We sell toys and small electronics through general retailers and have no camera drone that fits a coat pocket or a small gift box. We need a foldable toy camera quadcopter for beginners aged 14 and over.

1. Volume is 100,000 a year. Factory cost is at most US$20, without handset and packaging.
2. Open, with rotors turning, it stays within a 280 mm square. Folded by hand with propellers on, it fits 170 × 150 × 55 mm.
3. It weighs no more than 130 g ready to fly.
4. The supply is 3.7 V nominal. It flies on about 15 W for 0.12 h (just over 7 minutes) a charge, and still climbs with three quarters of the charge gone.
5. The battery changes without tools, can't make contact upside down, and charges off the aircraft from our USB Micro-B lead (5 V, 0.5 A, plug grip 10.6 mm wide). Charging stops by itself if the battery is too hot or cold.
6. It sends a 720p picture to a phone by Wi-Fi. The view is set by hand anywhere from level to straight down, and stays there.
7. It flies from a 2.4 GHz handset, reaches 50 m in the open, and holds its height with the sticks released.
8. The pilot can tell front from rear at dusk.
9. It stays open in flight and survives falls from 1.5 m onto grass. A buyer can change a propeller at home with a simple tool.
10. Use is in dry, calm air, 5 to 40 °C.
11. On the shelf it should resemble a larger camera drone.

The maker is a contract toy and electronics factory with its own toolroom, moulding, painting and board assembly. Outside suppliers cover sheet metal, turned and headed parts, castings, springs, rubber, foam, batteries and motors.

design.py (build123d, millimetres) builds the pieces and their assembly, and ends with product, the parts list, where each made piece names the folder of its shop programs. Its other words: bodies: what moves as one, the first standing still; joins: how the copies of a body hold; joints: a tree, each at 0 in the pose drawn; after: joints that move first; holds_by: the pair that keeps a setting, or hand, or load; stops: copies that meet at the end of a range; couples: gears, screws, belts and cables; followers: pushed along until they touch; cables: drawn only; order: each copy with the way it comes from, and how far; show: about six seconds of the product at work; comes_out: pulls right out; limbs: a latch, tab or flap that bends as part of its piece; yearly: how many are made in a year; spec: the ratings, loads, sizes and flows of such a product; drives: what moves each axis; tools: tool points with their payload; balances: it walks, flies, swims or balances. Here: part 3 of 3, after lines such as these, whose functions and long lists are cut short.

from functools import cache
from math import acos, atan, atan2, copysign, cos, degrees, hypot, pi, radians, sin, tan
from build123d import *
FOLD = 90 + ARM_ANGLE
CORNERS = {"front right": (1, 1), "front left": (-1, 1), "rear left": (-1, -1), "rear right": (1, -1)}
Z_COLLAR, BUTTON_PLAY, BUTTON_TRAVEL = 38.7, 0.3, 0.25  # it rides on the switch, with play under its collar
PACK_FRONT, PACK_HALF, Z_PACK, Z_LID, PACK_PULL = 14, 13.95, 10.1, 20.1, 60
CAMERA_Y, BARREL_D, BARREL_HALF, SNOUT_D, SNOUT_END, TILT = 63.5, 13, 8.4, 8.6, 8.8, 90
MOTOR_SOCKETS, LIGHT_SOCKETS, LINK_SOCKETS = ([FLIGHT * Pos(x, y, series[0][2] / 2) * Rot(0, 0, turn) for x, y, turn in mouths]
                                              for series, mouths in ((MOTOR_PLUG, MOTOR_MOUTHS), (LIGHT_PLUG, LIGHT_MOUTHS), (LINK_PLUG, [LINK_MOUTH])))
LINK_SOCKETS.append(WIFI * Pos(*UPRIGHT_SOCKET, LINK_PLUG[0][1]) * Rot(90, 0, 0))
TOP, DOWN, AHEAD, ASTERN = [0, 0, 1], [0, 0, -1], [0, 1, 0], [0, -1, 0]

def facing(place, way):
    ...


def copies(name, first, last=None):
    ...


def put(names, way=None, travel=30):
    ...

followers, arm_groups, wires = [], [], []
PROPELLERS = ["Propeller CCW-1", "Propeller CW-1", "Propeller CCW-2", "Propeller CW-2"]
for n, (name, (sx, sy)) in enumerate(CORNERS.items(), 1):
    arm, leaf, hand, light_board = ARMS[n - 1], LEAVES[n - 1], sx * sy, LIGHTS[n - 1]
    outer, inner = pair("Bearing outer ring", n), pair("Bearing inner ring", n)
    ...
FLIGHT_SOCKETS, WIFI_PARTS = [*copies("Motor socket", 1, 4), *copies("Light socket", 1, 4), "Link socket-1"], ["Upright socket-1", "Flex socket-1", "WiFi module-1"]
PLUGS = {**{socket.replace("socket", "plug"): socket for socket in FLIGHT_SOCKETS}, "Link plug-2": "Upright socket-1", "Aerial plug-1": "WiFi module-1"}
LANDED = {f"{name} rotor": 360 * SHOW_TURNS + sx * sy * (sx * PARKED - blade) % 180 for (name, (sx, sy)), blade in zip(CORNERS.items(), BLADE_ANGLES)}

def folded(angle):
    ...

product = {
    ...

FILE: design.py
    "order": [
        *arm_groups,
        {"group": "camera unit", "steps": [put("Camera half-1"), put("Camera module-1", (-1, 0, 0), 12), put("Camera half-2", (-1, 0, 0), 12),
                                           put("Friction ring-1", (1, 0, 0), 6), put("Friction ring-2", (-1, 0, 0), 6)]},
        {"group": "flight unit", "steps": [put("Flight board-1"), put(["Switch body-1", "Switch plunger-1"], TOP, 8), put(FLIGHT_SOCKETS, TOP, 8),
                                           put(copies("Battery contact", 1, 2), DOWN, 8), put("Foam ring-1", TOP, 8), put("Foam pad-1", TOP, 8)]},
        {"group": "wifi unit", "steps": [put("WiFi board-1"), put(WIFI_PARTS, TOP, 8), put("Aerial plug-1", TOP, 4), put("Link plug-2", TOP, 6)]},
        {"group": "top", "steps": [put("Top cover-1"), put("Button-1", DOWN, 12), put("Frame-1", DOWN, 16), put("Nose cover-1", TOP, 12),
                                   put(copies("Cover screw", 1, 6), DOWN, 14)]},
        {"group": "charger", "steps": [put("Charging board-1"), put("Charging socket-1", TOP, 6)]},
        {"group": "cell", "steps": [put("Cell-1"), put("Cell thermistor-1", (-1, 0, 0), 4)]},
        {"group": "pack", "steps": [put("Battery case-1"), put("@cell", TOP, 14), put("Protection board-1", TOP, 14),
                                    put("@charger", TOP, 14), put("Battery lid-1", TOP, 8)]},
        put("Belly-1"), put("@wifi unit", TOP), put(copies("Board screw", 5, 6), TOP), put("@camera unit", TOP, 20),
        put("@flight unit", TOP), put(copies("Board screw", 1, 4), TOP, 12), *(put(f"@{name} arm unit", TOP) for name in CORNERS),
        *(put(plug, facing(place, (0, 1, 0)), 5.5) for plug, place in zip(PLUGS, [*MOTOR_SOCKETS, *LIGHT_SOCKETS, LINK_SOCKETS[0]])),
        put(copies("Detent spring", 1, 4), TOP, 10),  # its tooth drops in free with the arm 4 degrees past open; then the arm is folded a little for the top to go on
        put("@top", TOP), put(copies("Pivot screw", 1, 4), TOP, 16), put(copies("Belly screw", 1, 6), DOWN, 22),
        put(PROPELLERS, TOP, 12), put(copies("Hub screw", 1, 4), TOP, 12), put("@pack", ASTERN, PACK_PULL + 6)],
    "show": [
        {"move": {"button": BUTTON_TRAVEL}, "seconds": 0.3}, {"move": {"button": 0}, "seconds": 0.2}, {"light": True, "seconds": 0.2},
        {"move": {**LANDED, "camera tilt": TILT}, "seconds": 2.6, "steady": True},
        {"move": {**folded(FOLD), "camera tilt": 0}, "seconds": 1.5}, {"move": folded(0), "seconds": 1.3}],
    "spec": {"grams": 101, "volts": 3.7, "watts": 15, "run_hours": 0.12},
}
